Subject: Benchtop robot for pipetting and plate handling

Our sample laboratories pipette by hand between tubes, troughs and microplates, which takes too long and gives too many mix-ups. We would like a benchtop liquid handling workstation, run from a computer, and expect to take 200 a year.

It should handle eight samples at once. Each channel must go down, find the liquid and pick up or drop its tip on its own. The spacing must change between the 9 mm of microplates and the 19 mm of our tube racks. Each channel should draw 900 µl in one stroke, in steps of 0.5 µl or finer. Samples may touch only throwaway plastic.

We need at least nine plate positions, plus one that shakes a plate on an orbit of 2 to 4 mm, and a place for used tips. The machine must also carry plates of up to 300 g between positions and turn them by 90 degrees, squeezing with no more than 20 N.

What it must fit:
- plates and boxes with a 127.76 x 85.48 mm base; the tallest box stands 118 mm with its tips
- 50 ml tubes, 115 mm long, to be emptied to the floor
- our 1,000 µl conductive tips: 114 mm long, mouth bore 5.2 mm narrowing by 0.07 mm per mm; each needs up to 20 N to seat

Staff exchange plates from the front many times a day. If someone reaches in there during a run, the drives must lose power, and nothing may drop.

The bench space is 1,100 mm wide and 900 mm deep, plugs and hoses included, under a shelf at 1,250 mm. The bench carries 110 kg. Rooms are at 15 to 30 °C. Decks are wiped with 70% ethanol, windows with mild detergent. Mains is 100 to 240 V through a C14 inlet, fused and earthed.

**Design reasoning**

## Twelve places and what must reach them

Nine positions, a shaker and a waste place make eleven. A grid of three columns by four rows, 212 x 112 mm apart, gives twelve: ten nests, the shaker and a tip chute. A wash trough stands between two columns.

The bridge travels 607 mm in X, the probes 344 mm in Y and the gripper 379 mm. At closed pitch the probes cover the area of a plate's wells at all twelve places, with 3.8 mm to spare at the front and rear rows.

In height, nests stand at 230 mm above the bench and ware at 238. The tallest box ends at 356. Probes at home hold their tip ends at 369, so they pass 13 mm above it. At this height the shaker's drive fits under a nest at the same level.

## The load that counts: eight tips at once

Eight tips at 20 N press 160 N on a nest, and lift the bridge with the same force. The front row lies 600 mm in front of the rear beam and 630 mm from the middle of its section, so the beam takes 101 N·m of twist.

## Main choices

| Question | Chosen | Also weighed | Why it loses |
|---|---|---|---|
| Bridge | cantilever on a rear beam | portal with a second rail in front | the rail crosses the side where plates go in, and must run parallel to the first |
| Spacing | one screw and scissor links | a screw and motor per probe | the nut's flange is 18 mm, twice the pitch |
| Liquid drive | syringes at the rear, water in the lines | a piston over each probe | a pump is 40 mm wide; the pitch is 9 |
| Front guard | light curtain | interlocked door | one more thing to open for every plate |

## A beam that resists twist

The beam is a closed box, 60 x 150 mm, with 4 mm walls and an 8 mm front. Its torsion constant is 4 x 7,884² / 81.75 = 3.04 x 10⁶ mm⁴. Twist at mid-span is 101,000 x 892 / (4 x 26,000 x 3.04 x 10⁶) = 0.00028 rad, or 0.18 mm at the front row. The same section without its rear wall would be more than 50 times softer in plain torsion.

The bridge has two 8 x 153 mm plates. The right one alone bends 160 x 600³ / (3 x 69,000 x 2.39 x 10⁶) = 0.07 mm. Together that is 0.25 mm, small beside the 7 mm by which a cone enters its tip. The head also hangs 85 mm to the side of this plate and twists it, with both ends held, by up to 13,600 x 614 / (4 x 26,000 x 26,100) = 0.003 rad. That adds 0.26 mm, and 0.9 mm sideways at the tips; this share is to be tested.

## Eight drives at 9 mm pitch

Each probe hangs on a rack in a guide 9 mm thick. Its 16 mm gear motor is wider than the pitch, so motors stand at four levels, and guides 5 to 8 are turned over to put theirs on the other side. The motor's 0.4 N·m on a pinion of 12.8 mm radius gives 31 N; a tip takes 20.

Sliding guides use two rods by turns. A bush can then reach into an empty hole of its neighbour, and is 17.5 mm long in a 9 mm guide. The screw pulls the last guide 23.9 mm off its rod; its bush is 33.5 mm long, so it would jam only above a friction of 33.5 / (2 x 23.9) = 0.70. Crossed links share the 77 mm of travel equally, and the pitch opens from 9 to 20 mm.

The mandrel's 3.4 mm nose enters the 5.2 mm mouth of a tip that stands up to 0.9 mm off. At the top of the stroke a finger meets the guide, and its sleeve pushes the tip off.

## From syringe to tip

A 6.5 mm bore and a 30 mm stroke displace 995 µl. The pump screw advances 1 mm a turn; at 200 steps that is 0.17 µl a step. A rotary valve joins syringe, water feed and probe. An 80 N spring presses its 154 mm² land with 0.52 MPa, above the 0.3 MPa that I allow in the lines. An air gap parts water from sample.

Pumps and boards share a tray, so a cover shields the boards, and slots drain the manifold's side.

## Gripper and shaker

A pinion between two racks closes both fingers equally. Sponge pads set the force: 11.7 N/mm x 0.85 mm = 10 N. With a friction of 0.5, two pads hold 10 N against a 3 N plate. With the weakest sponge the pads hold only 6 N, so the shaker's clips must resist with less than 6 - 3 = 3 N. Leaves 0.4 mm thick would resist with about 7 N. At 0.25 mm it is 7 x (0.25 / 0.4)³ = 1.7 N; that move, and the shaking speed that such soft clips allow, are to be tested.

Three equal cranks with 1.5 mm throw carry the shaker's table on a 3 mm orbit without turning it.

## Keeping hands and mains apart from the rest

Infrared LEDs in the sill shine up at receivers in the front rail, under the hood. When a beam is lost, two relays in series cut motor power. A curtain that waits for light reflected by a hand would miss a black sleeve or a dead LED. The LEDs flash by turns, so a receiver that sees light out of turn cuts power too. The receivers' lead runs back through the hood beside the lamp's.

The fingers work less than 50 mm behind the beams, 0.025 s for a hand at 2 m/s, so the controller holds carriages, probes and the turning hand to 0.25 m/s. The bridge, about 15 kg, then carries 15 x 0.25² / 2 = 0.47 J, and its screw and motor add about 0.4 J by my estimate; the blow on a hand is to be tested. Self-locking screws hold the pumps. The screw of the gripper's lift locks only above a friction of 2 / (3.14 x 7) = 0.09, hardly less than greased bronze has, so it needs a finer thread if it creeps. The probes and the gripper's fingers rely on their gearboxes; the sponge turns the fingers' pinion back with 2 x 10 x 12.8 = 256 N·mm, so it needs a brake if it slips.

Inlet and supply sit in the right tower between a metal floor and lid. Panel, shell and cover each have an earth stud.

## Pieces, materials, processes

| Pieces | Material | Process and what it asks |
|---|---|---|
| Base bars, front rail | aluminium 6061-T6 | sawn bar, drilled and tapped, the rail also grooved; plain sections |
| Deck, side frames, bridge plates | 6061-T6 | laser-cut plate; fits reamed afterwards |
| Beam, sill, gripper column, shaker case | 6063-T6 | extruded; screw lands in the section |
| Tower shells, pump tray, connector panels | steel DC01, painted | laser and brake; holes clear of bends |
| Covers, partitions, chute | aluminium 5052-H32 | laser and brake |
| Hood sides, fascia | ABS, painted | thermoformed; rounded edges |
| Side shields, top cover | clear acrylic | laser-cut, the top cover bent hot and bonded to its sides; holes well inside the edge |
| Nests, guides, pump bodies | 6061-T6, anodised | milled; rounded inside corners |
| Racks; pinions | steel C45; brass C360 | racks sawn and milled, pinions turned and hobbed |
| Probe tubes, mandrels, plungers | stainless 316 | turned |
| Valve bodies; plugs, pistons, liners | PEEK; PTFE | milled; turned |
| Barrels | borosilicate glass | cut from precision-bore tube |

Bought: motors with lead screws, gear motors, profile rails, bearings, switches, power supply, C14 inlet, purge pump, fittings, conduits, levelling feet and fasteners.

## Order of assembly

1. Screw together bars, feet, deck, left frame and front rail.
2. Build probe head and gripper, fit them to the bridge, and hang it on the beam.
3. Bolt in the beam, then the right frame; fit out the towers.
4. Build the pumps on their tray and slide it in from behind.
5. Screw down stands, shaker, trough and chute; lay lines and leads, with those to the bridge passed through the loose back cover.
6. Fit shields, covers and receivers, slide the hood on from the front, hook the top cover under it and screw it down behind, and add the sill.

## Check against the brief

The tests of the front guard and the risk assessment hold up the release.

| Target | Verdict |
|---|---|
| 200 a year | the processes suit four a week, but the hours for each machine must be worked out; no moulds for injection needed |
| Eight channels, 9 to 19 mm | met: 9 to 20 mm |
| Own lift, tips and liquid finding | lift and tips met by layout; sensing to be tested |
| 900 µl, 0.5 µl steps | met: 995 µl, 0.17 µl |
| Only throwaway plastic touches samples | met while the air gap holds; carry-over to be tested |
| Nine positions, shaker, used tips | met: ten, one, one |
| Orbit 2 to 4 mm | met: 3 mm |
| Carry 300 g, turn 90°, at most 20 N | turn met, 180° either way, but no nest holds a turned plate in place: the buyer must say where it goes; grip 10 N, about 6 to 14 with the sponge's spread, to be tested, also at the shaker, which takes 3 + 1.7 = 4.7 N of the lowest 6 N |
| Ware, tubes and tips | met: nests 128.4 x 86.2 mm; tips can go down to 174 mm, and the tube's floor lies at 241 mm |
| Tip seating, 20 N | 64% of the motor's rating; to be tested |
| Drives cut at the front, nothing drops | circuit provided, and a black sleeve or a dead LED cuts power too; response, the blow on a hand and holding by gearboxes and lift screw to be tested |
| 1,100 x 900 mm | met by the body: 914 x 814 mm, which leaves 93 mm each side for plugs and 86 mm behind for hoses; mains plug, data plugs and hose bends must be tried in it |
| Under 1,250 mm | met: the top cover ends at 1,200 mm; the conduit loops in it stand at about 1,120 mm and rise as the carriages run back, by my estimate to 1,160 mm, to be tested |
| 110 kg | estimated 93 to 102 kg; to be weighed |
| 15 to 30 °C, wiping | materials suit, but the acrylic must not get ethanol: the sill's window lies 5 mm from the deck, and must become glass; the deck's paint must be chosen to take ethanol |
| Mains | met: C14, fuses, earth and a supply for 100 to 240 V; the earth path through painted joints is to be measured |

Weak spots, all still open:
- The curtain doesn't see a hand that comes from above, so a fixed clear cover encloses the conduit loops; the risk assessment must confirm it. The cover lifts off upward, so for service the machine must first be pulled out from under the shelf; the buyer is to be asked whether it can be.
- The wrist has no hard stop. Near the left end of X a turning finger would hit the shield, so the controller forbids turning within 15 mm of that stop and homes the wrist first. With a plate in the fingers, it keeps the bridge 30 mm from that stop. Both limits must be proven before release.
- A deep-well plate 44 mm high must be gripped about 17 mm above its base, or it meets the hand. Fully raised, it then passes the tallest box by only about 5 mm and the tip chute by 1 mm, so the controller takes it round the chute; the 5 mm must be measured with a full plate.
- The shaker's balance is only estimated; it must be worked out for the heaviest plate.

design.py (build123d, millimetres) builds the pieces and their assembly, and ends with product, the parts list, where each made piece names the folder of its shop programs. Its other words: bodies: what moves as one, the first standing still; joins: how the copies of a body hold; joints: a tree, each at 0 in the pose drawn; stops: copies that meet at the end of a range; loops: pins that close a linkage; couples: gears, screws, belts and cables; followers: pushed along until they touch; springs: their two ends; cables: drawn only; order: each copy with the way it comes from, and how far; show: about six seconds of the product at work; bends: pressed aside as the other moves; yearly: how many are made in a year; spec: the ratings, loads, sizes and flows of such a product. Part 1 of 5:

FILE: design.py
"""Benchtop liquid handling workstation: eight probes with variable spacing, eight syringe pumps, a plate gripper and a shaker."""

import math
from collections import defaultdict
from contextlib import contextmanager

from build123d import *


X, Y, Z = Vector(1, 0, 0), Vector(0, 1, 0), Vector(0, 0, 1)
CUT = Mode.SUBTRACT
SIDES = (-1, 1)

# Fasteners and fits
PITCH = {2: 0.4, 2.5: 0.45, 3: 0.5, 4: 0.7, 5: 0.8, 6: 1, 6.35: 0.907, 8: 1.25}
CLEAR = {2: 2.4, 2.5: 2.9, 3: 3.4, 4: 4.5, 5: 5.5, 6: 6.6}
HEADS = {"Cap": "ISO4762", "Sunk": "ISO10642", "Button": "ISO7380", "Pan": "ISO7045", "Set": "ISO4026"}
TIGHT, PIN_TIGHT, CLOSE, FREE = -0.03, -0.02, 0.01, 0.03  # reamer sizes: pressed, pressed on an m6 pin of 2, running closely in grease, running
GLUE_GAP, CLINCH_HOLE, STANDOFF_HOLE = 0.15, 5.4, 4.2  # the holes take a self-clinching nut M4 and standoff M3
PORT, PORT_THREAD, PORT_DEPTH, PASSAGE, RISER = 6.35, 5.5, 7.5, 1.2, 1.5  # 1/4-28 flat-bottom fluid port
SWITCH_D, SWITCH_PITCH, SWITCH_GAP = 4, 0.5, 0.4  # inductive home switch M4 x 0.5, and the air before its face
SWITCH_L, SWITCH_OUT = {"Home switch": 12, "Long home switch": 22}, 3.9

# Base and frame; these pieces are drawn about the middle of the footprint
HALF_W, HALF_D = 457, 406
BASE_Z, BAR_T, BAR_TOP, SIDE_BAR_TOP, DECK_Z = 12, 20, 72, 57, 80
FRONT_Y, TOWER_Y, BACK_Y, SKIN_Y = -352, 212, 399, 403
FRAME_X, PLATE_T, SKIN_T, SHEET_T = 446, 8, 3, 2
SKIN_X = FRAME_X + PLATE_T
TOWER_X, TOWER_TOP, ARCH_R = 322, 555, 110
DECK_X = 320
FRONT_FEET, SIDE_FOOT_Y, BACK_FEET = (-403, 104), 36, (-380, 380)
SIDE_BAR_X = FRAME_X - BAR_T / 2
SIDE_BAR_BOLTS = [(s * SIDE_BAR_X, z) for s in SIDES for z in (33, 47)]
BAR_END_Z = (22, 62)
REAR_BAR_Y = (TOWER_Y + BAR_T / 2, BACK_Y - BAR_T / 2)
DECK_BOLTS_X = (-290, -100, 100, 290)
SILL_BOLTS = [(x, 40) for x in (-360, -130, 130, 360)]
SILL_FRONT, SILL_TOP, SILL_CAP, CURTAIN_Y, CURTAIN_Z = -395, 88, 6, -373.5, 68
SILL_LEADS, SILL_CAP_BOLTS = [(s * 400, 78) for s in SIDES], [(-360, 23), (-360, 53)]
CURTAIN_L, CURTAIN_W, CURTAIN_PLUG_X, BOARD_T = 445, 34, 177, 1.6
SHELL_BOLTS = [(TOWER_Y + 20, z) for z in (130, 320, 510)]
COVER_BOLTS_Z, COVER_BOLT_X = (115, 245, 375, 505), TOWER_X + 16
CLEAT_X, CLEAT_Z, CLEAT_Y, TRAY_CLEAT_Z = 420, 87, TOWER_Y + 15, 538
TRAY_CLEAT_BOLTS = [(s * (TOWER_X - CLEAT_Z + BAR_TOP), TRAY_CLEAT_Z) for s in SIDES]
PANEL_Y, PANEL_Z, PANEL_T, WINDOW_W, WINDOW_H = 311, 141, 3, 108, 77
PANEL_BOLTS = [(PANEL_Y + a * 58, PANEL_Z + b * 44) for a in SIDES for b in SIDES]
SOCKETS = [(334, 154), (287, 146), (326, 116), (274, 116)]
INLET, INLET_LUG, INLET_PINS = (293, 153), 20, [(-7, -11.5), (7, -11.5), (0, -15.5)]
ROCKER_Y, ROCKER_Z, ROCKER_TILT = 14, 2, 9  # the pivot of the inlet's switch, and its tilt to either side
POLES_Y, STEM_W, STEM_L, CLICK_D, CLICK_L = (11, 17), 5, 10, 3, 6  # in the rocker's stem each pole has a plunger
CLICK_SPRING_D, CLICK_WIRE, CLICK_SPRING_L, CLICK_FREE, CLICK_RATE = 2.8, 0.3, 6, 8.5, 0.75  # the spring behind it
BLADE_L, BLADE_W, BLADE_SLOPE, BLADE_Z = 7.8, 4, 15, -11  # the contact blade that it rides on
DSUBS, DSUB_LUG = [(278, 113, 0), (313, 113, 0), (350, 123, 90), (350, 159, 90)], 12.5
SUPPLY_Y, SUPPLY_Z = 305, 214
SUPPLY_HOLES = [(a * 75, b * 25) for a in SIDES for b in SIDES]
SHELL_EARTH, PANEL_EARTH, COVER_EARTH = (305, 340), (328, 185), (400, 300)
PARTITIONS_Z, PARTITION_BOLTS = (103, 525), [(265, -14), (350, -14)]  # floor and lid of the mains compartment
X_DRIVER_BOLTS = [(SUPPLY_Y, SUPPLY_Z + s * 56) for s in SIDES]
LEAD_CLIPS, LEAD_CLIP_ARM = [(-82, 606), (195, 616)], 10

# Hood and shields
HOOD_Z, HOOD_TOP, HOOD_T, HOOD_EDGE_R, HOOD_CORNER_R = 540, 825, 3, 16, 25
CROWN_R, CROWN_Z, FASCIA_X, FASCIA_BACK = 2400, 560, 445, -373
RECESS_X, RECESS_Y, WAVE_FROM, WAVE_TO = 430, -396, (-330, 568), (310, 657)
LAMP_X, LAMP_Z = 326, 726
HOOD_SCREWS = [(y, 577) for y in (-293, -77, 140, 357)]
RAIL_BACK, RAIL_Z, RAIL_BOLTS = -353, 542, [(-372, 549.5), (-361, 549.5)]
RECEIVER_Z, RECEIVER_LEAD_X = RAIL_Z + 4, 425  # the floor of the rail's groove, on which the curtain's receivers lie
BACK_COVER_BOLTS = [(s * (FRAME_X + PLATE_T / 2), z) for s in SIDES for z in (600, 680, 760)]
BACK_COVER_EDGE, BACK_COVER_TOP = 260, HOOD_TOP - 3  # all that moves stays 25 from this edge
TOP_COVER_Y, TOP_COVER_TOP, TOP_COVER_HALF = (FASCIA_BACK + 0.5, 375), 1200, FASCIA_X - 0.5
TOP_COVER_BOLTS = [(x, 387) for x in (-380, -130, 130, 380)]
PANE_T, PANE_Z, PANE_TOP, SHIELD_Z, SHIELD_TOP = 6, 15, 450, 347, 565
PANES = [(-350, 157), (-190, 116), (-71, 116), (48, 157)]  # front edge, width
PANE_INSET, PANE_ROWS, PANE_FOOT_Z = 30, (358, 440), 24
PANE_SCREWS_Y = [y + at for y, width in PANES for at in (PANE_INSET, width - PANE_INSET)]
SHIELD_BOLTS = [(y, 553) for y in (-320, -160, 0, 160)]

# Deck: three columns of four places
COLUMNS, ROWS = (-212, 0, 212), (-269, -157, -45, 67)
SHAKER_AT, CHUTE_AT, WASH_AT = (COLUMNS[0], ROWS[0]), (COLUMNS[2], ROWS[2]), (COLUMNS[2] / 2, ROWS[3])
STANDS = [(x, y) for y in ROWS[::-1] for x in COLUMNS if (x, y) not in (SHAKER_AT, CHUTE_AT)]
SBS_L, SBS_W, WELL_PITCH = 127.76, 85.48, 9  # SBS plate
WARE_L, WARE_W = 124, 81.7  # its body, above the flange
NEST_L, NEST_W, NEST_Z, NEST_FLOOR, NEST_H, LEAD_IN = 128.4, 86.2, 230, 8, 16, 2  # SBS nest
STAND_L, STAND_W, FOOT_T, POST_D, STUD_L = 142, 100, 4, 10, 7.5
WARE_Z = NEST_Z + NEST_FLOOR
POSTS = [(a * 59, b * 39) for a in SIDES for b in SIDES]
STAND_THUMBS, SHAKER_THUMBS, CHUTE_THUMBS = [(-62, 0), (62, 0)], [(-92, -35), (-92, 35)], [(24, -30), (24, 30)]
STAND_PINS, STAND_PIN_D, STAND_PIN_L, STAND_PIN_HOLE = [(-62, 20), (62, -20)], 4, 10, 4.2
SHAKER_L, SHAKER_W, SHAKER_R, BAND_Z, BAND_TOP = 150, 110, 8, 186, 201
SHAKER_BOLTS = [(a * 68, b * 48) for a in SIDES for b in SIDES]
CRANKS, THROW, SHAKER_MOTOR_Z = [(0, 0), (-35, 18), (35, 18)], 1.5, 165
CRANK_BEARING, TABLE_BEARING = (12, 21, 5), (6, 19, 6)  # 6801 and 626: bore, outside, width
JOURNAL_Z, CRANK_TOP, SHIM_T, TABLE_Z, TABLE_FLOOR = BAND_TOP - 2 * CRANK_BEARING[2], 203.5, 0.5, 202.5, 213
PIN_L, PIN_TOP = 10, CRANK_TOP + SHIM_T + TABLE_BEARING[2]
CLIP_T, CLIP_W, CLIP_R, CLIP_REACH, CLIP_PRESS, CLIP_RAMP, CLIP_LIP, CLIP_BOLTS_Z = 0.25, 14, 1.6, 10.5, 0.8, 20, 9, (210, 217.5)
PLATE_SHIFT = ((SBS_L - NEST_L) / 2, (NEST_W - SBS_W) / 2)  # two clips press the shaker's plate into the far corner of its nest
TABLE_L, TABLE_W = 2 * (SBS_L + CLIP_REACH) - NEST_L, 2 * (SBS_W + CLIP_REACH) - NEST_W
CLIPS = [(Vector(TABLE_L / 2, 0), X), (Vector(38, -TABLE_W / 2), -Y)]
SHAKER_SOCKET, SHAKER_SCREWS = (-8, 118), [(s * 39, 163) for s in SIDES]
CHUTE_X, CHUTE_W, CHUTE_TOP, CHUTE_WEB_TOP = (-84, 7), 108, 360, 290
BIN_L, BIN_W, BIN_X, BIN_H = 80, 100, -36, 208  # 1.5 l
BIN_PIN = (BIN_X - BIN_L / 2 - 3.5, 0)
WASH_L, WASH_W, WASH_H, WASH_FLOOR, WASH_POSTS, WASH_THUMBS = 40, 96, 55, 13, [(0, -38), (0, 38)], [(0, -16), (0, 16)]
DRAIN_D, DRAIN_PITCH = 12, 1.5
PURGE_AT, PURGE_BOLTS = (-262, 168), [(0, -27), (0, 27)]
TUBE_PITCH, TUBE_HOLE, RACK_H = 38, 30.5, 108  # tube 50 hole
RACK_POSTS, RACK_POST_D = [(a * 59, b * 38) for a in SIDES for b in SIDES], 5.6

# Pumps, each drawn about the foot of its body
TRAY_Z, TRAY_TOP, TRAY_BACK = 340, 560, 450
PUMP_X = [-155 + 58 * k for k in range(8)]
PUMP_W, PUMP_D, PUMP_H, PUMP_WALL, PUMP_FOOT, SHELF_Z, SHELF_TOP = 40, 50, 150, 8, 22, 58, 64
PUMP_BOLTS = [(-13, 11), (13, 11)]
PUMP_ROD_D, PUMP_ROD_Y, PUMP_SCREW_Y, STROKE, DRAWN = 8, 15, 35, 30, 20
ARM_Z, ARM_T, TONGUE_W = 46, 10, 10
VALVE_W, VALVE_T, VALVE_Z, PLUG_Z, SYRINGE_Y = 36, 26, 106, 130, -14
VALVE_BORE, VALVE_SEAT, PORT_R, LAND, GROOVE_W, GROOVE_DEPTH = 21, 11.5, 7, 3.5, 1.5, 1.2  # a spring presses the plug's land on the floor of this bore
WASHER_T, KEY_D, KEY_W, KEY_T, KEY_PIN_R, KEY_PIN_OUT, WAVE_L = 0.8, 14, 7, 4, 9, 2.1, 4  # behind the plug: thrust washer, steel key, wave spring
KEY_HOLE = (3.1, 4.2, 0.5)  # on the flats of the motor's shaft: width, length, corner
VALVE_SWING = 180 - round(math.degrees(math.asin((KEY_W / 2 + 1) / KEY_PIN_R)))  # to the pin, either way
VALVE_BOLTS = [(-14, PLUG_Z), (14, PLUG_Z)]
PORT_ANGLES = FEED_ANGLE, PROBE_ANGLE, SYRINGE_ANGLE = 150, 30, -90
SEAT_HOLES = [(PORT_R * math.cos(math.radians(a)), PLUG_Z + PORT_R * math.sin(math.radians(a))) for a in PORT_ANGLES]
VALVE_PORTS = [(x, -18) for x, _ in SEAT_HOLES[:2]]
PUMP_SWITCH = (8.5, 12.5)
BARREL_D, BARREL_BORE, BARREL_Z, BARREL_L = 9, 6.5, 57, 45  # 6.5 bore x 30 stroke = 1 ml
TRAY_BOLTS = [(y, TRAY_Z - 14) for y in (250, 365)]
TRAY_BOARDS, GUARD_AT = [(-100, 338), (90, 338)], (245, 338)
BOARD_COVER_X, BOARD_COVER_Y, BOARD_COVER_TOP, BOARD_COVER_BOLTS = (-200, 305), (284, 398), 402, [(x, 273) for x in (-184, 48, 290)]
BOARD_GROMMETS = [(x, 376) for x, _ in TRAY_BOARDS]
GROMMET, LARGE_GROMMET = (20, 15), (30, 24)  # hole, bore
BOARD_L, BOARD_W, BOARD_LIFT = 180, 96, 6
BOARD_HOLES = [(a * 85, b * 43) for a in (-1, 0, 1) for b in SIDES]
MOTOR_PLUGS = [(18 * k, 34) for k in range(-4, 5)]
POWER_PLUG, PURGE_PLUG, LAMP_PLUG, BUS_PLUG = (-68, -38), (-50, -40), (-37, -40), (71, -40)
STEP_PLUG, STOPPED_PLUG, LEVEL_PLUG = (-20, -40), (14, -40), (44, -40)
GUARD_L, GUARD_W, GUARD_HOLES = 100, 80, [(a * 45, b * 35) for a in SIDES for b in SIDES]
GUARD_IN, GUARD_OUT, GUARD_STOPPED, GUARD_CURTAINS = (-25, 32), (22, 32), (0, -34), [(s * 25, -34) for s in SIDES]
GUARD_RECEIVERS = (38, 0)
MANIFOLD_AT, MANIFOLD_L, MANIFOLD_W, MANIFOLD_H, GALLERY_Z = (-262, 330), 68, 26, 24, 14
MANIFOLD_PORTS, MANIFOLD_BOLTS = (-18, 0, 18), [(-8, -9), (8, 9)]  # there is room for fingers between nuts of 9.5

# Bought drive parts
NEMA = {11: (28, 32, 23, 2.5, 22), 17: (42.3, 40, 31, 3, 22), 23: (56.4, 56, 47.1, 4, 38.1)}  # side, length, hole pitch, thread, boss
NUT = {5: (18, 3, 8, 8, 6.5, 2.5), 8: (22, 3.5, 10.2, 10, 8, 3), 12: (32, 5, 16, 14, 12, 4)}  # flange, its thickness, barrel, its length, screw radius, screw
GEARED = {16: (36, 4, 14, 3, 5.5, 2), 28: (50, 6, 22, 5, 10, 3)}  # length, shaft, its length, across flats, screw radius, thread
LEAD_SCREWS = {  # motor size, screw, its length, its journal, lead, starts
    "X": (23, 12, 836, 8, 12, 4), "Y": (17, 8, 632, 5, 8, 4), "Lift": (17, 8, 195, 0, 2, 1), "Span": (11, 5, 115, 0, 4, 4), "Pump": (11, 5, 55, 0, 1, 1)}
GEAR_MOTORS = {"Probe": (16, 100, 0.4), "Grip": (16, 125, 0.5), "Valve": (16, 100, 0.4), "Wrist": (28, 14, 0.6)}  # size, ratio, Nm
WINDINGS = {11: (0.67, 5.6), 16: (0.25, 20), 17: (1.2, 3.3), 23: (2.8, 0.9), 28: (0.5, 8)}  # amps and ohms a phase; the boards give 1.5 A, so the largest has a driver of its own
BLOCK_H, BLOCK_L, RAIL_PITCH, RAIL_SEAT = 28, 61.4, 60, 9.7  # profile rail 15
BLOCK_HOLES = [(a * 13, b * 13) for a in SIDES for b in SIDES]
BLOCK_LIFT, HOME_OFF, HOME_BESIDE = 4.3, 15, 12.5  # a home switch beside each rail sees the carriage's underside for the last 5 of its travel
MODULE, TEETH, BACKLASH, RACK_W, RACK_T = 0.8, 32, 0.12, 12, 6
TOOTH, PINION_R = math.pi * MODULE, MODULE * TEETH / 2
MESH = RACK_W / 2 - MODULE + PINION_R  # from a rack's middle to its pinion's axis
PINION_W, HUB_D, HUB_L, PINION_GAP = 4.6, 10, 5, 3.9

# Gantry
PROBE_X, PROBE_Y, GRIPPER_Y = -49.5, ROWS[1] - 3.5 * WELL_PITCH, -22
BEAM_Y, BEAM_BACK, BEAM_Z, BEAM_TOP = 330, 390, 570, 720
BEAM_BOLTS = [(y, z) for y in (BEAM_Y + 7, BEAM_BACK - 7) for z in (BEAM_Z + 7, BEAM_TOP - 7)]
X_RAIL_L, X_RAILS_Z, X_BLOCKS, X_SCREW, X_MOTOR_X = 860, (590, 700), (-40, 52), (274, 645), -384
X_REACH, X_STOP_Z = (-266, 341), X_RAILS_Z[0] + HOME_BESIDE
X_SWITCH, X_SWITCH_LEAD = (X_REACH[0] + X_BLOCKS[0] - HOME_OFF, X_STOP_Z), (-300, 360)
X_BRACKET_BOLTS = [(X_MOTOR_X - 22, X_SCREW[1] + s * 17) for s in SIDES]
LEFT_X, RIGHT_X, BRIDGE_Z, BRIDGE_TOP, BRIDGE_FRONT = -44, 81, 585, 738, -322
HEEL_X, HEEL_BACK, HEEL_T = (-80, RIGHT_X + PLATE_T), BEAM_Y - BLOCK_H, 10
HEEL_Y = HEEL_BACK - HEEL_T
X_STOPS = [(x + at + s * (BLOCK_L / 2 + 4), X_STOP_Z) for s, x, at in zip(SIDES, X_REACH, X_BLOCKS)]
BRIDGE_BOLTS = [(x + PLATE_T / 2, z) for x in (LEFT_X, RIGHT_X) for z in (617, 672, 726)]
X_BLOCK_HOLES = [(x + a, z + b) for x in X_BLOCKS for z in X_RAILS_Z for a, b in BLOCK_HOLES]
Y_RAIL_L, Y_SCREW_Z, Y_SCREWS_X = 440, 758, (-58, 33)
Y_RAILS = {-1: (-32, 665), 1: (-45, 612)}  # middle (y, z) of the gripper's and the probes' rail
Y_PLAY = (Y_RAIL_L - BLOCK_L) / 2
Y_SHORT = {-1: 0, 1: 35}  # the head stops short of its rail's rear end, so that the last probe clears the valves at the widest pitch
BRIDGE_BOARDS = [(-150, 686), (100, 686)]

# Corrugated conduits carry lines and leads in loops from the frame to the bridge, and on to the head and the gripper
CONDUIT_D, CONDUIT_THREAD, CONDUIT_AT = 28.5, 25, (60, 320)
LOOPS = {"trunk": 1090, "head": 1020, "gripper": 1060}  # how high each rises: 1118 over all
SLACK_TOP = 870  # each probe's line and level lead stand in a bow over the head, which pays out the probe's stroke
BRACKET_Z, BRACKET_H, BRACKET_W, BRACKET_ARM, BRACKET_BOLTS = 731, 69, 44, 26, [(-12, 0), (12, 0)]
BRACKETS_Y, HEAD_BRACKET_Y = {-1: (212,), 1: (212, 165)}, 20

# Probe head, drawn about the foot of the first guide
HEAD_Z, GUIDE_T, GUIDE_H, GUIDE_W, WAIST_W, GUIDE_END = 592, 9, 156, 34, 18, 24
LEVELS, EAR_T = (42, 66, 90, 114), 2
GUIDE_RODS = [(-11.5, 5.5), (-11.5, 18.5)]  # the guides run on these by turns, so that each has a bush twice its thickness; the links pull between them
SPAN_SCREW, STEADY_ROD = (11.5, 12), (-11.5, GUIDE_H - 12)  # the steady rod keeps the guides from turning about their own rod
ROD_D, STEADY_D, GUIDE_BUSH_D, GUIDE_BUSH_L, BUSH_TAIL = 6, 5.9, 8, 25, 8.5
ANCHORS = [(11.5, 20), (-11.5, GUIDE_H - 20)]
WIDE_PITCH, SPAN_SWITCH = 20, (6, GUIDE_H / 2)
SPREAD = 7 * (WIDE_PITCH - WELL_PITCH)
HEAD_FRONT, HEAD_BACK, END_T = -GUIDE_T / 2, 7 * WIDE_PITCH - GUIDE_T / 2 + GUIDE_BUSH_L, 6
CARRIER_X, HEAD_BLOCK = RIGHT_X - BLOCK_H - PLATE_T, (70, Y_RAILS[1][1] - HEAD_Z)
END_BOLTS = [(CARRIER_X + PLATE_T / 2, z) for z in (50, 120)]
LINK_ARM, LINK_W, LINK_T, LINK_Z = 12, 7, 2, 12
RISE, DIP, EJECT, HOME = 66, 140, 6, 55  # probe travel up and down; ejector travel; the probe is at home below where it ejects
PROBE_H, PROBE_T, PROBE_SIDES, RACK_SEAT, PROBE_PORT_Z = 42, 8.6, (-12.5, 20), 23, 19
RACK_DOWELS_Z, CONTACT_Z, FINGER_GROOVE_X, FINGER_W = (26, 39), 3.25, -9, 5
PROBE_Z = -RISE - PROBE_H
RACK_Z, RACK_PIN_Z, RACK_SCREW_Z, RACK_TEETH = PROBE_Z + RACK_SEAT, GUIDE_H + DIP + 1, PROBE_Z + sum(RACK_DOWELS_Z) / 2, range(-18, 106)
RACK_NOTCH = 1.5
TUBE_D, TUBE_BORE, TUBE_TOP, TUBE_M, TUBE_RELIEF, TUBE_THREAD = 4.5, 1.3, 6.5, 4, 1.3, 7.3
SEAL_FLOOR, SEAL_GAP, SPIGOT_D, SPIGOT_L = 10.3, 0.45, 1.8, 0.4  # on a spigot at each end of the tube an O-ring of 0.6 cord seals on the floor of the thread's core hole, and fills 80% of its room
MANDREL_Z, MANDREL_D, MANDREL_BORE = -42, 5.9, 1.5
CONE_Z, CONE_D, CONE_L, TAPER, TIP_SEAT = -63, 4.75, 10, 0.07, 7  # tip cone 200: a tip seats at 7 of its 10
NOSE_D, NOSE_L, NOSE_KEY = 3.4, 2, 2  # the nose finds a tip that stands 0.9 off, and has a socket for a hexagon key
MANDREL_END, TIP_TOP, TIP_GAP, TIP_L = CONE_Z - NOSE_L, CONE_Z + TIP_SEAT, 2, 114
SLEEVE_D, SLEEVE_BORE, FINGER_T = 8, 6.4, 1.5
SLEEVE_L, FINGER_X = -FINGER_T - TIP_TOP - TIP_GAP, FINGER_GROOVE_X - 1.5 * FINGER_T
SPRING_D, SPRING_WIRE, SPRING_L, SPRING_FREE = 5.9, 0.5, -MANDREL_Z - FINGER_T, 49

# Gripper, drawn about the wrist's place along the bridge
WRIST_X, SADDLE_T, LIFT_BLOCK_Z, SADDLE_BLOCK_Y = -125, 3, 625, 55
SADDLE_X = LEFT_X - BLOCK_H - SADDLE_T
COLUMN_X, COLUMN_W, COLUMN_Z, COLUMN_TOP = (SADDLE_X - BLOCK_H - 50, SADDLE_X - BLOCK_H), 80, 455, 780
COLUMN_BOLTS = [(x, s * (COLUMN_W / 2 - 6)) for x in (COLUMN_X[0] + 6, COLUMN_X[1] - 6) for s in SIDES]
LIFT_RAIL_L, LIFT_SCREW, LIFT_MOTOR_Z, NUT_TAB_Y, CAP_T = 200, (-101, 68), 620, 98, 6
LIFT_RAIL_Z, CAP_CONDUIT = COLUMN_TOP - LIFT_RAIL_L / 2, (sum(COLUMN_X) / 2 - 1.5, 0)
LIFT_SWITCH = (HOME_BESIDE, COLUMN_TOP - LIFT_RAIL_L + BLOCK_L / 2 - HOME_OFF)
HAND_TOP, HAND_Z, HAND_W, HAND_L, WRIST_SET_Z = 406, 397, 60, 84, 438
COIL_R, COIL_TURNS = 11, 3  # the grip motor's lead is coiled round the spindle, and winds half a turn each way
GRIP_PINION_Y, JAW_OPEN, JAW_RACK_L, JAW_TRAVEL, JAW_Z, JAW_T = 9.5 * TOOTH, 52, 92, 10, 364, 2
PAD_L, PAD_H, PAD_T, PAD_SQUEEZE = 44, 8, 3, 0.85  # the sponge pads, and how far each gives on a plate
GRIP_Z, JAW_TOUCH = WARE_Z + 4, round(JAW_OPEN - PAD_T - WARE_W / 2, 2)  # the pads take a plate above its flange, and meet it after this travel
JAW_RACK_Z = HAND_Z + RACK_T / 2 + 0.05
JAW_SCREWS = [(MESH + 0.5 + s * 2.75, JAW_RACK_Z) for s in SIDES]
HAND_BOLTS = [(0, -34), (0, -16), (-27.5, 34), (27.5, 34)]


# ---- Features that many pieces share


def on_x(x, points):
    return [Vector(x, y, z) for y, z in points]


def on_y(y, points):
    return [Vector(x, y, z) for x, z in points]


def on_z(z, points):
    return [Vector(x, y, z) for x, y in points]


def about(centre, offsets):
    return [(centre[0] + a, centre[1] + b) for a, b in offsets]


def pair(radius, upright=False):
    return [(0, s * radius) if upright else (s * radius, 0) for s in SIDES]


def motor_holes(size):
    """A NEMA flange's holes; the smallest motors hang on two."""
    half = NEMA[size][2] / 2
    return [(a * half, b * half) for a in SIDES for b in SIDES if size > 11 or a != b]


def rail_holes(length):
    count = int((length - 12) // RAIL_PITCH) + 1
    return [(k - (count - 1) / 2) * RAIL_PITCH for k in range(count)]


def block(xs, ys, zs, mode=Mode.ADD):
    with Locations((sum(xs) / 2, sum(ys) / 2, sum(zs) / 2)):
        Box(*(abs(b - a) for a, b in (xs, ys, zs)), mode=mode)


def across(axis, at):
    """The sketch plane square to an axis: (y, z), (x, z) or (x, y)."""
    return Plane.YZ.offset(at) if axis == X else Plane.XZ.offset(-at) if axis == Y else Plane.XY.offset(at)


def prism(axis, span, corners, mode=Mode.ADD):
    """An outline extruded along an axis; a third number rounds that corner."""
    with BuildSketch(across(axis, span[0])) as outline:
        Polygon(*[c[:2] for c in corners], align=None)
        for u, v, radius in (c for c in corners if len(c) == 3):
            fillet(outline.vertices().sort_by_distance((u, v, 0))[0], radius)
    extrude(outline.sketch, span[1] - span[0], dir=axis, mode=mode)


def rounded(centre, length, width, radius):
    return [(centre[0] + a * length / 2, centre[1] + b * width / 2, radius) for a, b in ((-1, -1), (1, -1), (1, 1), (-1, 1))]


def folded(axis, span, line, thickness, inside=None):
    """Sheet along a centre line, bent at an inside radius of one thickness unless another is given."""
    with BuildSketch(across(axis, span[0])) as section:
        with BuildLine():
            FilletPolyline(*line, radius=(inside or thickness) + thickness / 2)
        trace(line_width=thickness)
    extrude(section.sketch, span[1] - span[0], dir=axis)


def turned(profile):
    """A closed (diameter, z) profile revolved about z."""
    with BuildSketch(Plane.XZ) as section:
        Polygon(*[(d / 2, z) for d, z in profile], align=None)
    revolve(section.sketch, Axis.Z)


def rounds(points, way, d, length, mode=CUT):
    """Cylinders that start on a face whose normal is way, and run into it."""
    with Locations(*[Plane(p, z_dir=way) for p in points]):
        Cylinder(d / 2, length, align=(Align.CENTER, Align.CENTER, Align.MAX), mode=mode)


def drill(points, way, d, depth, sink=0, flat=False):
    """A plain hole; flat asks the shop for a flat floor."""
    rounds(points, way, d, depth)
    if sink:
        with Locations(*[Plane(p, z_dir=way) for p in points]):
            Cone(d / 2, sink / 2, (sink - d) / 2, align=(Align.CENTER, Align.CENTER, Align.MAX), mode=CUT)


def ream(points, way, d, depth):
    rounds(points, way, d, depth)


def bore(points, way, d, depth):
    """A bearing's seat, with a flat shoulder."""
    rounds(points, way, d, depth)


def tap(points, way, d, depth, floor=0, pitch=0):
    """A thread, coarse unless a pitch is given, and the core hole under it: three pitches more, or down to a flat floor."""
    rounds(points, way, d, depth)
    rounds(points, way, core(d, pitch), floor or depth + 3 * (pitch or PITCH[d]))


def core(d, pitch=0):
    return round((d - (pitch or PITCH[d])) * 20) / 20


def switch_seat(points, way, depth):
    tap(points, way, SWITCH_D, depth, pitch=SWITCH_PITCH)


def sunk(points, way, d, depth):
    drill(points, way, CLEAR[d], depth, sink=2.24 * d + 0.1)  # for ISO 10642


def port(points, way):
    tap(points, way, PORT, PORT_THREAD, floor=PORT_DEPTH)


def motor_seat(place, at, centre, way, size, thickness):
    """Boss and screw holes for a NEMA motor; at is the face on which the screws bear."""
    drill(place(at, [centre]), way, int(NEMA[size][4]) + 0.5, thickness)
    if size == 11:
        sunk(place(at, about(centre, motor_holes(size))), way, NEMA[size][3], thickness)
    else:
        drill(place(at, about(centre, motor_holes(size))), way, CLEAR[NEMA[size][3]], thickness)


def nut_seat(place, at, centre, way, d, thickness, upright=False):
    drill(place(at, [centre]), way, NUT[d][2] + 0.25, thickness)
    tap(place(at, about(centre, pair(NUT[d][4], upright))), way, NUT[d][5], thickness)


def rack_teeth(axis, span, x, gaps):
    """Cuts the gaps of a rack whose tips lie at x and face the way of the sign of span's third number."""
    half = [(TOOTH / 4 + h * math.tan(math.radians(20)), h) for h in (-1.25 * MODULE, 1.2 * MODULE)]
    with BuildSketch(across(axis, span[0])) as gap:
        with Locations(*[(0, at) for at in gaps]):
            Polygon(*[(x + math.copysign(1, span[2]) * (h - MODULE), s * w) for s, order in ((-1, half), (1, half[::-1])) for w, h in order], align=None)
    extrude(gap.sketch, span[1] - span[0], dir=axis, mode=CUT)


# ---- Base and towers


def make_front_bar():
    with BuildPart() as bar:
        block((-FRAME_X, FRAME_X), (FRONT_Y, FRONT_Y + BAR_T), (BASE_Z, BAR_TOP))
        sunk(on_y(FRONT_Y, SIDE_BAR_BOLTS), -Y, 6, BAR_T)
        drill(on_y(FRONT_Y, SILL_BOLTS), -Y, CLEAR[4], BAR_T)
        tap(on_z(BAR_TOP, [(x, FRONT_Y + BAR_T / 2) for x in DECK_BOLTS_X]), Z, 5, 14)
        tap(on_z(BASE_Z, [(x, FRONT_Y + BAR_T / 2) for x in FRONT_FEET]), -Z, 8, 27)
    return bar.part


def make_rear_bar(back):
    y = REAR_BAR_Y[back]
    with BuildPart() as bar:
        block((-FRAME_X, FRAME_X), (y - BAR_T / 2, y + BAR_T / 2), (BASE_Z, BAR_TOP))
        for s in SIDES:
            tap(on_x(s * FRAME_X, [(y, z) for z in BAR_END_Z]), s * X, 6, 14)
        if back:
            tap(on_z(BASE_Z, [(x, y) for x in BACK_FEET]), -Z, 8, 27)
        else:
            drill(on_y(y + BAR_T / 2, SIDE_BAR_BOLTS), Y, CLEAR[6], BAR_T)
            tap(on_z(BAR_TOP, [(x, y) for x in DECK_BOLTS_X]), Z, 5, 14)
            tap(on_z(BAR_TOP, [(s * CLEAT_X, CLEAT_Y) for s in SIDES]), Z, 4, 9)
    return bar.part


def make_side_bar():
    with BuildPart() as bar:
        block((-BAR_T / 2, BAR_T / 2), (FRONT_Y + BAR_T, TOWER_Y), (BASE_Z, SIDE_BAR_TOP))
        for y, way in ((FRONT_Y + BAR_T, -Y), (TOWER_Y, Y)):
            tap(on_y(y, [(0, z) for _, z in SIDE_BAR_BOLTS[:2]]), way, 6, 17)
        tap(on_x(BAR_T / 2, [(y, PANE_FOOT_Z) for y in PANE_SCREWS_Y]), X, 4, BAR_T)
        tap(on_z(BASE_Z, [(0, SIDE_FOOT_Y)]), -Z, 8, 27)
    return bar.part


def make_deck():
    thumbs = [p for at in STANDS for p in about(at, STAND_THUMBS)] + about(SHAKER_AT, SHAKER_THUMBS) + about(CHUTE_AT, CHUTE_THUMBS) + about(WASH_AT, WASH_THUMBS)
    with BuildPart() as deck:
        block((-DECK_X, DECK_X), (FRONT_Y + 1, TOWER_Y + BAR_T), (BAR_TOP, DECK_Z))
        drill(on_z(DECK_Z, [p for at in (*STANDS, SHAKER_AT) for p in about(at, STAND_PINS)]), Z, STAND_PIN_HOLE, DECK_Z - BAR_TOP)
        ream(on_z(DECK_Z, about(CHUTE_AT, [BIN_PIN])), Z, 6 + TIGHT, DECK_Z - BAR_TOP)
        sunk(on_z(DECK_Z, [(x, y) for x in DECK_BOLTS_X for y in (FRONT_Y + BAR_T / 2, REAR_BAR_Y[0])]), Z, 5, DECK_Z - BAR_TOP)
        tap(on_z(DECK_Z, thumbs + about(PURGE_AT, PURGE_BOLTS)), Z, 4, DECK_Z - BAR_TOP)
        drill(on_z(DECK_Z, [(s * COLUMNS[2] / 2, y + b * 28) for s in SIDES for y in ROWS for b in SIDES]), Z, 8, DECK_Z - BAR_TOP)  # locating holes for other devices
    return deck.part


def sill_outline():
    with BuildLine() as outline:
        Polyline((SILL_FRONT + 22, BASE_Z), (FRONT_Y, BASE_Z), (FRONT_Y, SILL_TOP), (SILL_FRONT + 2, SILL_TOP))
        RadiusArc((SILL_FRONT + 2, SILL_TOP), (SILL_FRONT, SILL_TOP - 2), -2)
        Line((SILL_FRONT, SILL_TOP - 2), (SILL_FRONT, 70))
        TangentArc((SILL_FRONT, 70), (SILL_FRONT + 22, BASE_Z), tangent=(0, -1))
    return Face(outline.wire())


def make_sill():
    with BuildPart() as sill:
        with BuildSketch(across(X, -FRAME_X)):
            add(sill_outline())
            with Locations((CURTAIN_Y, SILL_TOP)):
                Rectangle(CURTAIN_W - 3, 2 * (SILL_TOP - CURTAIN_Z + 6), mode=CUT)
                Rectangle(CURTAIN_W + 1, 2 * SKIN_T, mode=CUT)  # rebate for the window, which is black to the eye and clear to infrared
            with Locations((CURTAIN_Y, CURTAIN_Z + 1)):
                Rectangle(CURTAIN_W + 1, 2, mode=CUT)  # slots for the boards
            Polygon((FRONT_Y - 6, 16), (FRONT_Y - 6, 58), (-390, 58), (-387, 44), (-380.5, 29), (-371, 16), align=None, mode=CUT)
            with Locations(*SILL_CAP_BOLTS):
                Rectangle(9, 9)  # for the caps' screws
        extrude(amount=2 * FRAME_X)
        for s in SIDES:
            tap(on_x(s * FRAME_X, SILL_CAP_BOLTS), s * X, 3, 8)
        tap(on_y(FRONT_Y, SILL_BOLTS), Y, 4, 6)
        drill(on_y(FRONT_Y, SILL_LEADS), Y, 8, 6)  # the curtain's leads
    return sill.part


def make_sill_cap(s):
    with BuildPart() as cap:
        with BuildSketch(across(X, s * FRAME_X)):
            add(sill_outline())
        extrude(amount=SILL_CAP, dir=s * X)
        sunk(on_x(s * (FRAME_X + SILL_CAP), SILL_CAP_BOLTS), s * X, 3, SILL_CAP)
    return cap.part


def make_strip(length, width, thickness):
    with BuildPart() as strip:
        Box(length, width, thickness, align=(Align.CENTER, Align.CENTER, Align.MIN))
    return strip.part


def make_side_frame(s):
    face = s * SKIN_X
    with BuildPart() as frame:
        prism(X, (s * FRAME_X, face), [(TOWER_Y, BASE_Z), (BACK_Y, BASE_Z), (BACK_Y, HOOD_Z + 1), (SKIN_Y, HOOD_Z + 1), (SKIN_Y, 790), (BEAM_Y, 790), (245, 700), (245, 640, 20), (-380, 592), (-380, HOOD_Z), (TOWER_Y, HOOD_Z, ARCH_R)])
        prism(X, (s * FRAME_X, face), rounded((PANEL_Y, PANEL_Z), WINDOW_W, WINDOW_H, 4), CUT)
        prism(X, (s * FRAME_X, face), rounded((PANEL_Y, 365), 90, 260, 20), CUT)
        sunk(on_x(face, [(y, z) for y in REAR_BAR_Y for z in BAR_END_Z] + BEAM_BOLTS), s * X, 6, PLATE_T)
        sunk(on_x(face, SHELL_BOLTS + RAIL_BOLTS), s * X, 4, PLATE_T)
        tap(on_x(face, HOOD_SCREWS + PANEL_BOLTS), s * X, 3, PLATE_T)
        tap(on_x(face, SHIELD_BOLTS), s * X, 4, PLATE_T)
        tap(on_y(SKIN_Y, [b for b in BACK_COVER_BOLTS if b[0] * s > 0]), Y, 4, 10)
        if s > 0:
            ream(on_x(face, [X_SCREW]), X, 12 + TIGHT, PLATE_T)
            tap(on_x(face, LEAD_CLIPS), X, 4, PLATE_T)
        else:  # with the hood off, the X motor and its screw come out through here
            prism(X, (s * FRAME_X, face), rounded((X_SCREW[0] - 30, X_SCREW[1]), 122, 62, 5), CUT)
    return frame.part


def make_tower_shell(s):
    outer, inner, front, back = s * (FRAME_X - SHEET_T / 2), s * (TOWER_X + SHEET_T / 2), TOWER_Y + SHEET_T / 2, SKIN_Y - SHEET_T / 2
    with BuildPart() as shell:
        folded(Z, (BAR_TOP, TOWER_TOP), [(outer, TOWER_Y + 30), (outer, front), (inner, front), (inner, back), (s * (TOWER_X + 26), back)], SHEET_T)
        drill(on_x(s * FRAME_X, SHELL_BOLTS), s * X, CLINCH_HOLE, SHEET_T)
        drill(on_y(SKIN_Y, [(s * COVER_BOLT_X, z) for z in COVER_BOLTS_Z]), Y, CLINCH_HOLE, SHEET_T)
        drill(on_x(s * TOWER_X, TRAY_BOLTS + [(CLEAT_Y, TRAY_CLEAT_Z)]), -s * X, CLINCH_HOLE, SHEET_T)
        drill(on_y(TOWER_Y, [(s * CLEAT_X, CLEAT_Z)]), -Y, CLEAR[4], SHEET_T)
        drill(on_x(s * TOWER_X, [(SUPPLY_Y, 380)]), -s * X, GROMMET[0], SHEET_T)  # grommet
        if s > 0:
            drill(on_x(TOWER_X, [(SUPPLY_Y + b, SUPPLY_Z + a) for a, b in SUPPLY_HOLES]), -X, CLEAR[4], SHEET_T)
            drill(on_x(TOWER_X, [SHELL_EARTH]), -X, 4, SHEET_T)
            tap(on_x(TOWER_X, [p for z in PARTITIONS_Z for p in about((0, z), PARTITION_BOLTS)]), -X, 4, SHEET_T)  # nothing may stand out where the pump tray slides by
        else:
            drill(on_x(-TOWER_X, X_DRIVER_BOLTS), X, CLEAR[4], SHEET_T)
    return shell.part


def make_partition():
    wall, edge = TOWER_X + 1.5 * SHEET_T, FRAME_X - 4.5
    with BuildPart() as partition:
        folded(Y, (TOWER_Y + 6, SKIN_Y - 5), [(wall, -22), (wall, -SHEET_T / 2), (edge, -SHEET_T / 2)], SHEET_T)
        prism(Z, (-SHEET_T, 0), [(TOWER_X + 8, TOWER_Y + 2.5), (edge, TOWER_Y + 2.5, 3), (edge, SKIN_Y - 5), (TOWER_X + 8, SKIN_Y - 5)])
        block((TOWER_X + 27, edge), (SKIN_Y - 5, SKIN_Y - 0.5), (-SHEET_T, 0))
        drill(on_x(TOWER_X + SHEET_T, PARTITION_BOLTS), -X, CLEAR[4], SHEET_T)
    return partition.part


def make_cleat():
    y = TOWER_Y + SHEET_T
    with BuildPart() as cleat:
        prism(X, (-15, 15), [(y, BAR_TOP), (y + 25, BAR_TOP), (y + 25, BAR_TOP + 4), (y + 4, BAR_TOP + 4), (y + 4, BAR_TOP + 25), (y, BAR_TOP + 25)])
        tap(on_y(y, [(0, CLEAT_Z)]), -Y, 4, 4)
        drill(on_z(BAR_TOP + 4, [(0, CLEAT_Y)]), Z, CLEAR[4], 4)
    return cleat.part


def make_tower_cover(s):
    side, back, top = s * (SKIN_X + SKIN_T / 2), SKIN_Y + SKIN_T / 2, HOOD_Z - 0.5
    with BuildPart() as cover:
        folded(Z, (BASE_Z - 2, top), [(side, 140), (side, back), (s * TOWER_X, back)], SKIN_T)
        prism(X, (s * SKIN_X, s * HALF_W), [(0, 0), (TOWER_Y, 0), (TOWER_Y, HOOD_Z, ARCH_R), (0, HOOD_Z)], CUT)
        prism(X, (s * SKIN_X, s * HALF_W), rounded((PANEL_Y, PANEL_Z), WINDOW_W, WINDOW_H, 4), CUT)
        drill(on_y(HALF_D, [(s * COVER_BOLT_X, z) for z in COVER_BOLTS_Z]), Y, CLEAR[4], SKIN_T)
        for z in (*range(120, 170, 12), *range(450, 500, 12)):  # vents
            prism(Y, (SKIN_Y, HALF_D), rounded((s * 392, z), 60, 4, 1.9), CUT)
        if s > 0:
            drill(on_y(HALF_D, [COVER_EARTH]), Y, 4, SKIN_T)
    return cover.part


def dsub_lugs():
    return [p for y, z, turn in DSUBS for p in about((y, z), pair(DSUB_LUG, turn))]


def make_connector_panel(s):
    span = (s * (FRAME_X - PANEL_T), s * FRAME_X)
    with BuildPart() as panel:
        prism(X, span, rounded((PANEL_Y, PANEL_Z), 128, 100, 3))
        drill(on_x(span[1], PANEL_BOLTS), s * X, CLEAR[3], PANEL_T)
        if s < 0:
            drill(on_x(span[1], SOCKETS), -X, 12.2, PANEL_T)
        else:
            prism(X, span, rounded(INLET, 47.5, 27.5, 2), CUT)  # C14 inlet
            for y, z, turn in DSUBS:  # D-sub 9, whose rear shell is 19.3 x 10.7
                prism(X, span, rounded((y, z), *((11.4, 20) if turn else (20, 11.4)), 2), CUT)
            tap(on_x(span[1], about(INLET, pair(INLET_LUG, True))), X, 3, PANEL_T)
            tap(on_x(span[1], dsub_lugs()), X, 2.5, PANEL_T)
            drill(on_x(span[1], [PANEL_EARTH]), X, 4, PANEL_T)
    return panel.part


def make_pump_tray():
    half, low, end = TOWER_X - 7, TRAY_Z + SHEET_T / 2, TOWER_X - SHEET_T / 2
    front, back = TOWER_Y + SHEET_T / 2, SKIN_Y - SHEET_T / 2
    floor = TRAY_Z + SHEET_T
    with BuildPart() as tray:
        folded(X, (0.5 - TOWER_X, TOWER_X - 0.5), [(front, TRAY_TOP), (front, low), (back, low), (back, TRAY_BACK)], SHEET_T)
        for s in SIDES:
            block((s * half, s * TOWER_X), (232, 383), (TRAY_Z, floor), CUT)
        folded(Y, (236, 379), [(-end, TRAY_Z - 24), (-end, low), (end, low), (end, TRAY_Z - 24)], SHEET_T)
        for s in SIDES:
            drill(on_x(s * TOWER_X, TRAY_BOLTS), s * X, CLEAR[4], SHEET_T)
        for x in PUMP_X:
            block((x - 19, x + 19), (TOWER_Y, TOWER_Y + SHEET_T), (floor + 12, floor + PUMP_H + 1), CUT)
        drill(on_z(floor, [p for x in PUMP_X for p in about((x, TOWER_Y + SHEET_T), PUMP_BOLTS)]), Z, CLEAR[4], SHEET_T)
        drill(on_z(floor, [p for at in TRAY_BOARDS for p in about(at, BOARD_HOLES)] + about(GUARD_AT, GUARD_HOLES)), Z, STANDOFF_HOLE, SHEET_T)
        drill(on_z(floor, BOARD_COVER_BOLTS), Z, CLEAR[4], SHEET_T)
        drill(on_y(TOWER_Y, TRAY_CLEAT_BOLTS), -Y, CLEAR[4], SHEET_T)
        for x in (BOARD_COVER_X[0] - 10, MANIFOLD_AT[0] - 36):  # a leak at the manifold runs out through these
            prism(Z, (TRAY_Z, floor), rounded((x, MANIFOLD_AT[1]), 6, 110, 2.9), CUT)
        drill(on_z(floor, about(MANIFOLD_AT, MANIFOLD_BOLTS)), Z, CLEAR[3], SHEET_T)
        drill(on_z(floor, [(-290, 255)]), Z, GROMMET[0], SHEET_T)  # grommet
    return tray.part


def make_board_cover():
    """Wall and roof between the boards and all that holds liquid; it is open toward the dry tower."""
    (left, right), (front, back), floor, half = BOARD_COVER_X, BOARD_COVER_Y, TRAY_Z + SHEET_T, SHEET_T / 2
    wall, roof = front + half, BOARD_COVER_TOP - half
    with BuildPart() as cover:
        folded(X, (left + 5, right), [(front - 18, floor + half), (wall, floor + half), (wall, roof), (back, roof)], SHEET_T)
        folded(Y, (front + 5, back), [(left + half, floor), (left + half, roof), (left + 20, roof)], SHEET_T)
        drill(on_z(floor, BOARD_COVER_BOLTS), -Z, CLINCH_HOLE, SHEET_T)
        drill(on_y(front, BOARD_GROMMETS), -Y, LARGE_GROMMET[0], SHEET_T)
    return cover.part

# ---- Hood and shields


def hood_section(inset, low=HOOD_Z, back=HALF_D):
    """The hood seen from the side, inset from its outside: crowned front, round corner, flat top."""
    radius, top = CROWN_R - inset, HOOD_TOP - inset
    with BuildSketch() as section:
        with Locations((CROWN_R - HALF_D, CROWN_Z)):
            Circle(radius)
        Polygon((-HALF_W, low), (back + 60, low), (back + 60, top), (-HALF_W, top), align=None, mode=Mode.INTERSECT)
        fillet(section.vertices().group_by(Axis.Y)[-1].sort_by(Axis.X)[0], HOOD_CORNER_R - inset)
        Polygon((back, 0), (back + 99, 0), (back + 99, 999), (back, 999), align=None, mode=CUT)
    return section.sketch


def hood_side_body(s, inset, beyond=0):
    """All that lies within a side's outer face, or within its inner one."""
    face = s * (HALF_W - inset)
    with BuildPart() as body:
        with BuildSketch(across(X, face)):
            add(hood_section(inset, HOOD_Z - beyond, HALF_D + beyond))
        extrude(amount=30, dir=-s * X)
        rim = body.faces().sort_by(Axis.X)[-(s > 0)].edges()
        fillet([e for e in rim if e.center().Z > HOOD_Z + 1 and e.center().Y < HALF_D - 1], HOOD_EDGE_R - inset)
    return body.part


def make_hood_side(s):
    with BuildPart() as side:
        add(hood_side_body(s, 0))
        add(hood_side_body(s, HOOD_T, 10), mode=CUT)
        block((0, s * FASCIA_X), (-500, 500), (0, 999), CUT)
        sunk(on_x(s * HALF_W, HOOD_SCREWS), s * X, 3, HOOD_T)
    return side.part


def wave(grow, low):
    """The outline (x, z) of the recess in the fascia."""
    (x0, z0), (x1, z1), half = WAVE_FROM, WAVE_TO, RECESS_X + grow
    middle = ((x0 + x1) / 2, (z0 + z1) / 2 + grow)
    with BuildLine() as outline:
        Polyline((x1, z1 + grow), (half, z1 + grow), (half, low), (-half, low), (-half, z0 + grow), (x0, z0 + grow))
        TangentArc((x0, z0 + grow), middle, tangent=(1, 0))
        TangentArc((x1, z1 + grow), middle, tangent=(-1, 0))
    return Face(outline.wire())


def fascia_body(inset, beyond=0):
    slope, deep = math.radians(55), 10  # of the recess's walls
    grow = inset * math.tan(math.pi / 4 - slope / 2)
    with BuildPart() as body:
        with BuildSketch(Plane.YZ):
            add(hood_section(inset + 0.5, HOOD_Z - beyond, FASCIA_BACK + beyond))
        extrude(amount=FASCIA_X - GLUE_GAP + beyond, both=True)
        for back in (0, deep):
            with BuildSketch(across(Y, RECESS_Y + inset - back)):
                add(wave(grow + back * math.tan(slope), HOOD_Z - 60))
        loft(ruled=True, mode=CUT)
    return body.part


def lamp_place():
    lean = math.asin((LAMP_Z - CROWN_Z) / CROWN_R)
    way = Vector(0, -math.cos(lean), math.sin(lean))
    return Plane(Vector(LAMP_X, CROWN_R - HALF_D, CROWN_Z) + way * (CROWN_R - 0.2), x_dir=X, z_dir=way)


def make_fascia():
    with BuildPart() as fascia:
        add(fascia_body(0))
        add(fascia_body(HOOD_T, 10), mode=CUT)
        drill([lamp_place().origin], lamp_place().z_dir, 6, HOOD_T + 1)  # the lamp's lead
    return fascia.part


def make_wave_panel():
    with BuildPart() as panel:
        with BuildSketch(across(Y, RECESS_Y - 0.1)):
            add(wave(-0.5, HOOD_Z))
        extrude(amount=1, dir=-Y)
    return panel.part


def make_front_rail():
    with BuildPart() as rail:
        block((-FRAME_X, FRAME_X), (RECESS_Y + HOOD_T, RAIL_BACK), (RAIL_Z, RAIL_Z + 15))
        block((-FRAME_X, FRAME_X), (CURTAIN_Y - (CURTAIN_W + 1) / 2, CURTAIN_Y + (CURTAIN_W + 1) / 2), (RAIL_Z, RECEIVER_Z), CUT)  # groove for the receivers
        block((RECEIVER_LEAD_X - 3, RECEIVER_LEAD_X + 3), (CURTAIN_Y, RAIL_BACK), (RAIL_Z, RECEIVER_Z), CUT)  # their lead
        for s in SIDES:
            tap(on_x(s * FRAME_X, RAIL_BOLTS), s * X, 4, 10)
    return rail.part


def make_back_cover():
    back, top = SKIN_Y + SHEET_T / 2, BACK_COVER_TOP - SHEET_T / 2
    with BuildPart() as cover:
        folded(X, (-FASCIA_X + 1, FASCIA_X - 1), [(back, HOOD_Z + 1), (back, top), (BACK_COVER_EDGE, top)], SHEET_T)
        block((-SKIN_X + 0.3, SKIN_X - 0.3), (SKIN_Y, SKIN_Y + SHEET_T), (HOOD_Z + 1, 795))
        block((1 - TOWER_X, TOWER_X - 1), (SKIN_Y, SKIN_Y + SHEET_T), (TRAY_BACK - 10, 795))
        drill(on_y(SKIN_Y + SHEET_T, BACK_COVER_BOLTS), Y, CLEAR[4], SHEET_T)
        drill(on_z(BACK_COVER_TOP, [CONDUIT_AT]), Z, CONDUIT_THREAD + 0.5, SHEET_T)
        drill(on_z(BACK_COVER_TOP - SHEET_T, TOP_COVER_BOLTS), -Z, CLINCH_HOLE, SHEET_T)
    return cover.part


def make_top_cover():
    """One sheet, bent hot: a lip that hooks under the fascia, the front, the roof, the back, and a flange on the back cover."""
    (front, back), half = TOP_COVER_Y, SKIN_T / 2
    lip, flange, roof = BACK_COVER_TOP - 4 - half, BACK_COVER_TOP + half, TOP_COVER_TOP - half
    with BuildPart() as cover:
        folded(X, (-TOP_COVER_HALF, TOP_COVER_HALF), [(front - 5.5, lip), (front + half, lip), (front + half, roof), (back - half, roof), (back - half, flange), (back + 22, flange)], SKIN_T)
        drill(on_z(BACK_COVER_TOP + SKIN_T, TOP_COVER_BOLTS), Z, CLEAR[4], SKIN_T)
    return cover.part


def make_top_cover_side():
    """It stands on the rim of the hood's side."""
    (front, back), low = TOP_COVER_Y, HOOD_TOP - 0.5
    with BuildPart() as side:
        prism(X, (0, SKIN_T), [(front, low), (back, low), (back, TOP_COVER_TOP, 2 * SKIN_T), (front, TOP_COVER_TOP, 2 * SKIN_T)])
    return side.part


def make_upper_shield():
    with BuildPart() as shield:
        block((0, PANE_T), (PANES[0][0], TOWER_Y - 2), (SHIELD_Z, SHIELD_TOP))
        drill(on_x(PANE_T, SHIELD_BOLTS), X, 5, PANE_T)
        tap(on_x(PANE_T, [(y, z) for y in PANE_SCREWS_Y for z in PANE_ROWS]), X, 3, PANE_T)
    return shield.part


def make_pane(width):
    with BuildPart() as pane:
        prism(X, (0, PANE_T), rounded((width / 2, (PANE_Z + PANE_TOP) / 2), width, PANE_TOP - PANE_Z, 2))
        drill(on_x(PANE_T, [(y, z) for y in (PANE_INSET, width - PANE_INSET) for z in (PANE_FOOT_Z, *PANE_ROWS)]), X, 4.5, PANE_T)
    return pane.part


def make_pane_clamp():
    with BuildPart() as clamp:
        block((0, SHEET_T), (PANES[0][0], TOWER_Y - 2), (BASE_Z + 2, SIDE_BAR_TOP + 1))
        for y in (-308, -191.5, -72.5, 62):  # cable slots
            prism(X, (0, SHEET_T), rounded((y, BASE_Z), 6, 60, 2.9), CUT)
        drill(on_x(SHEET_T, [(y, PANE_FOOT_Z) for y in PANE_SCREWS_Y]), X, CLEAR[4], SHEET_T)
    return clamp.part
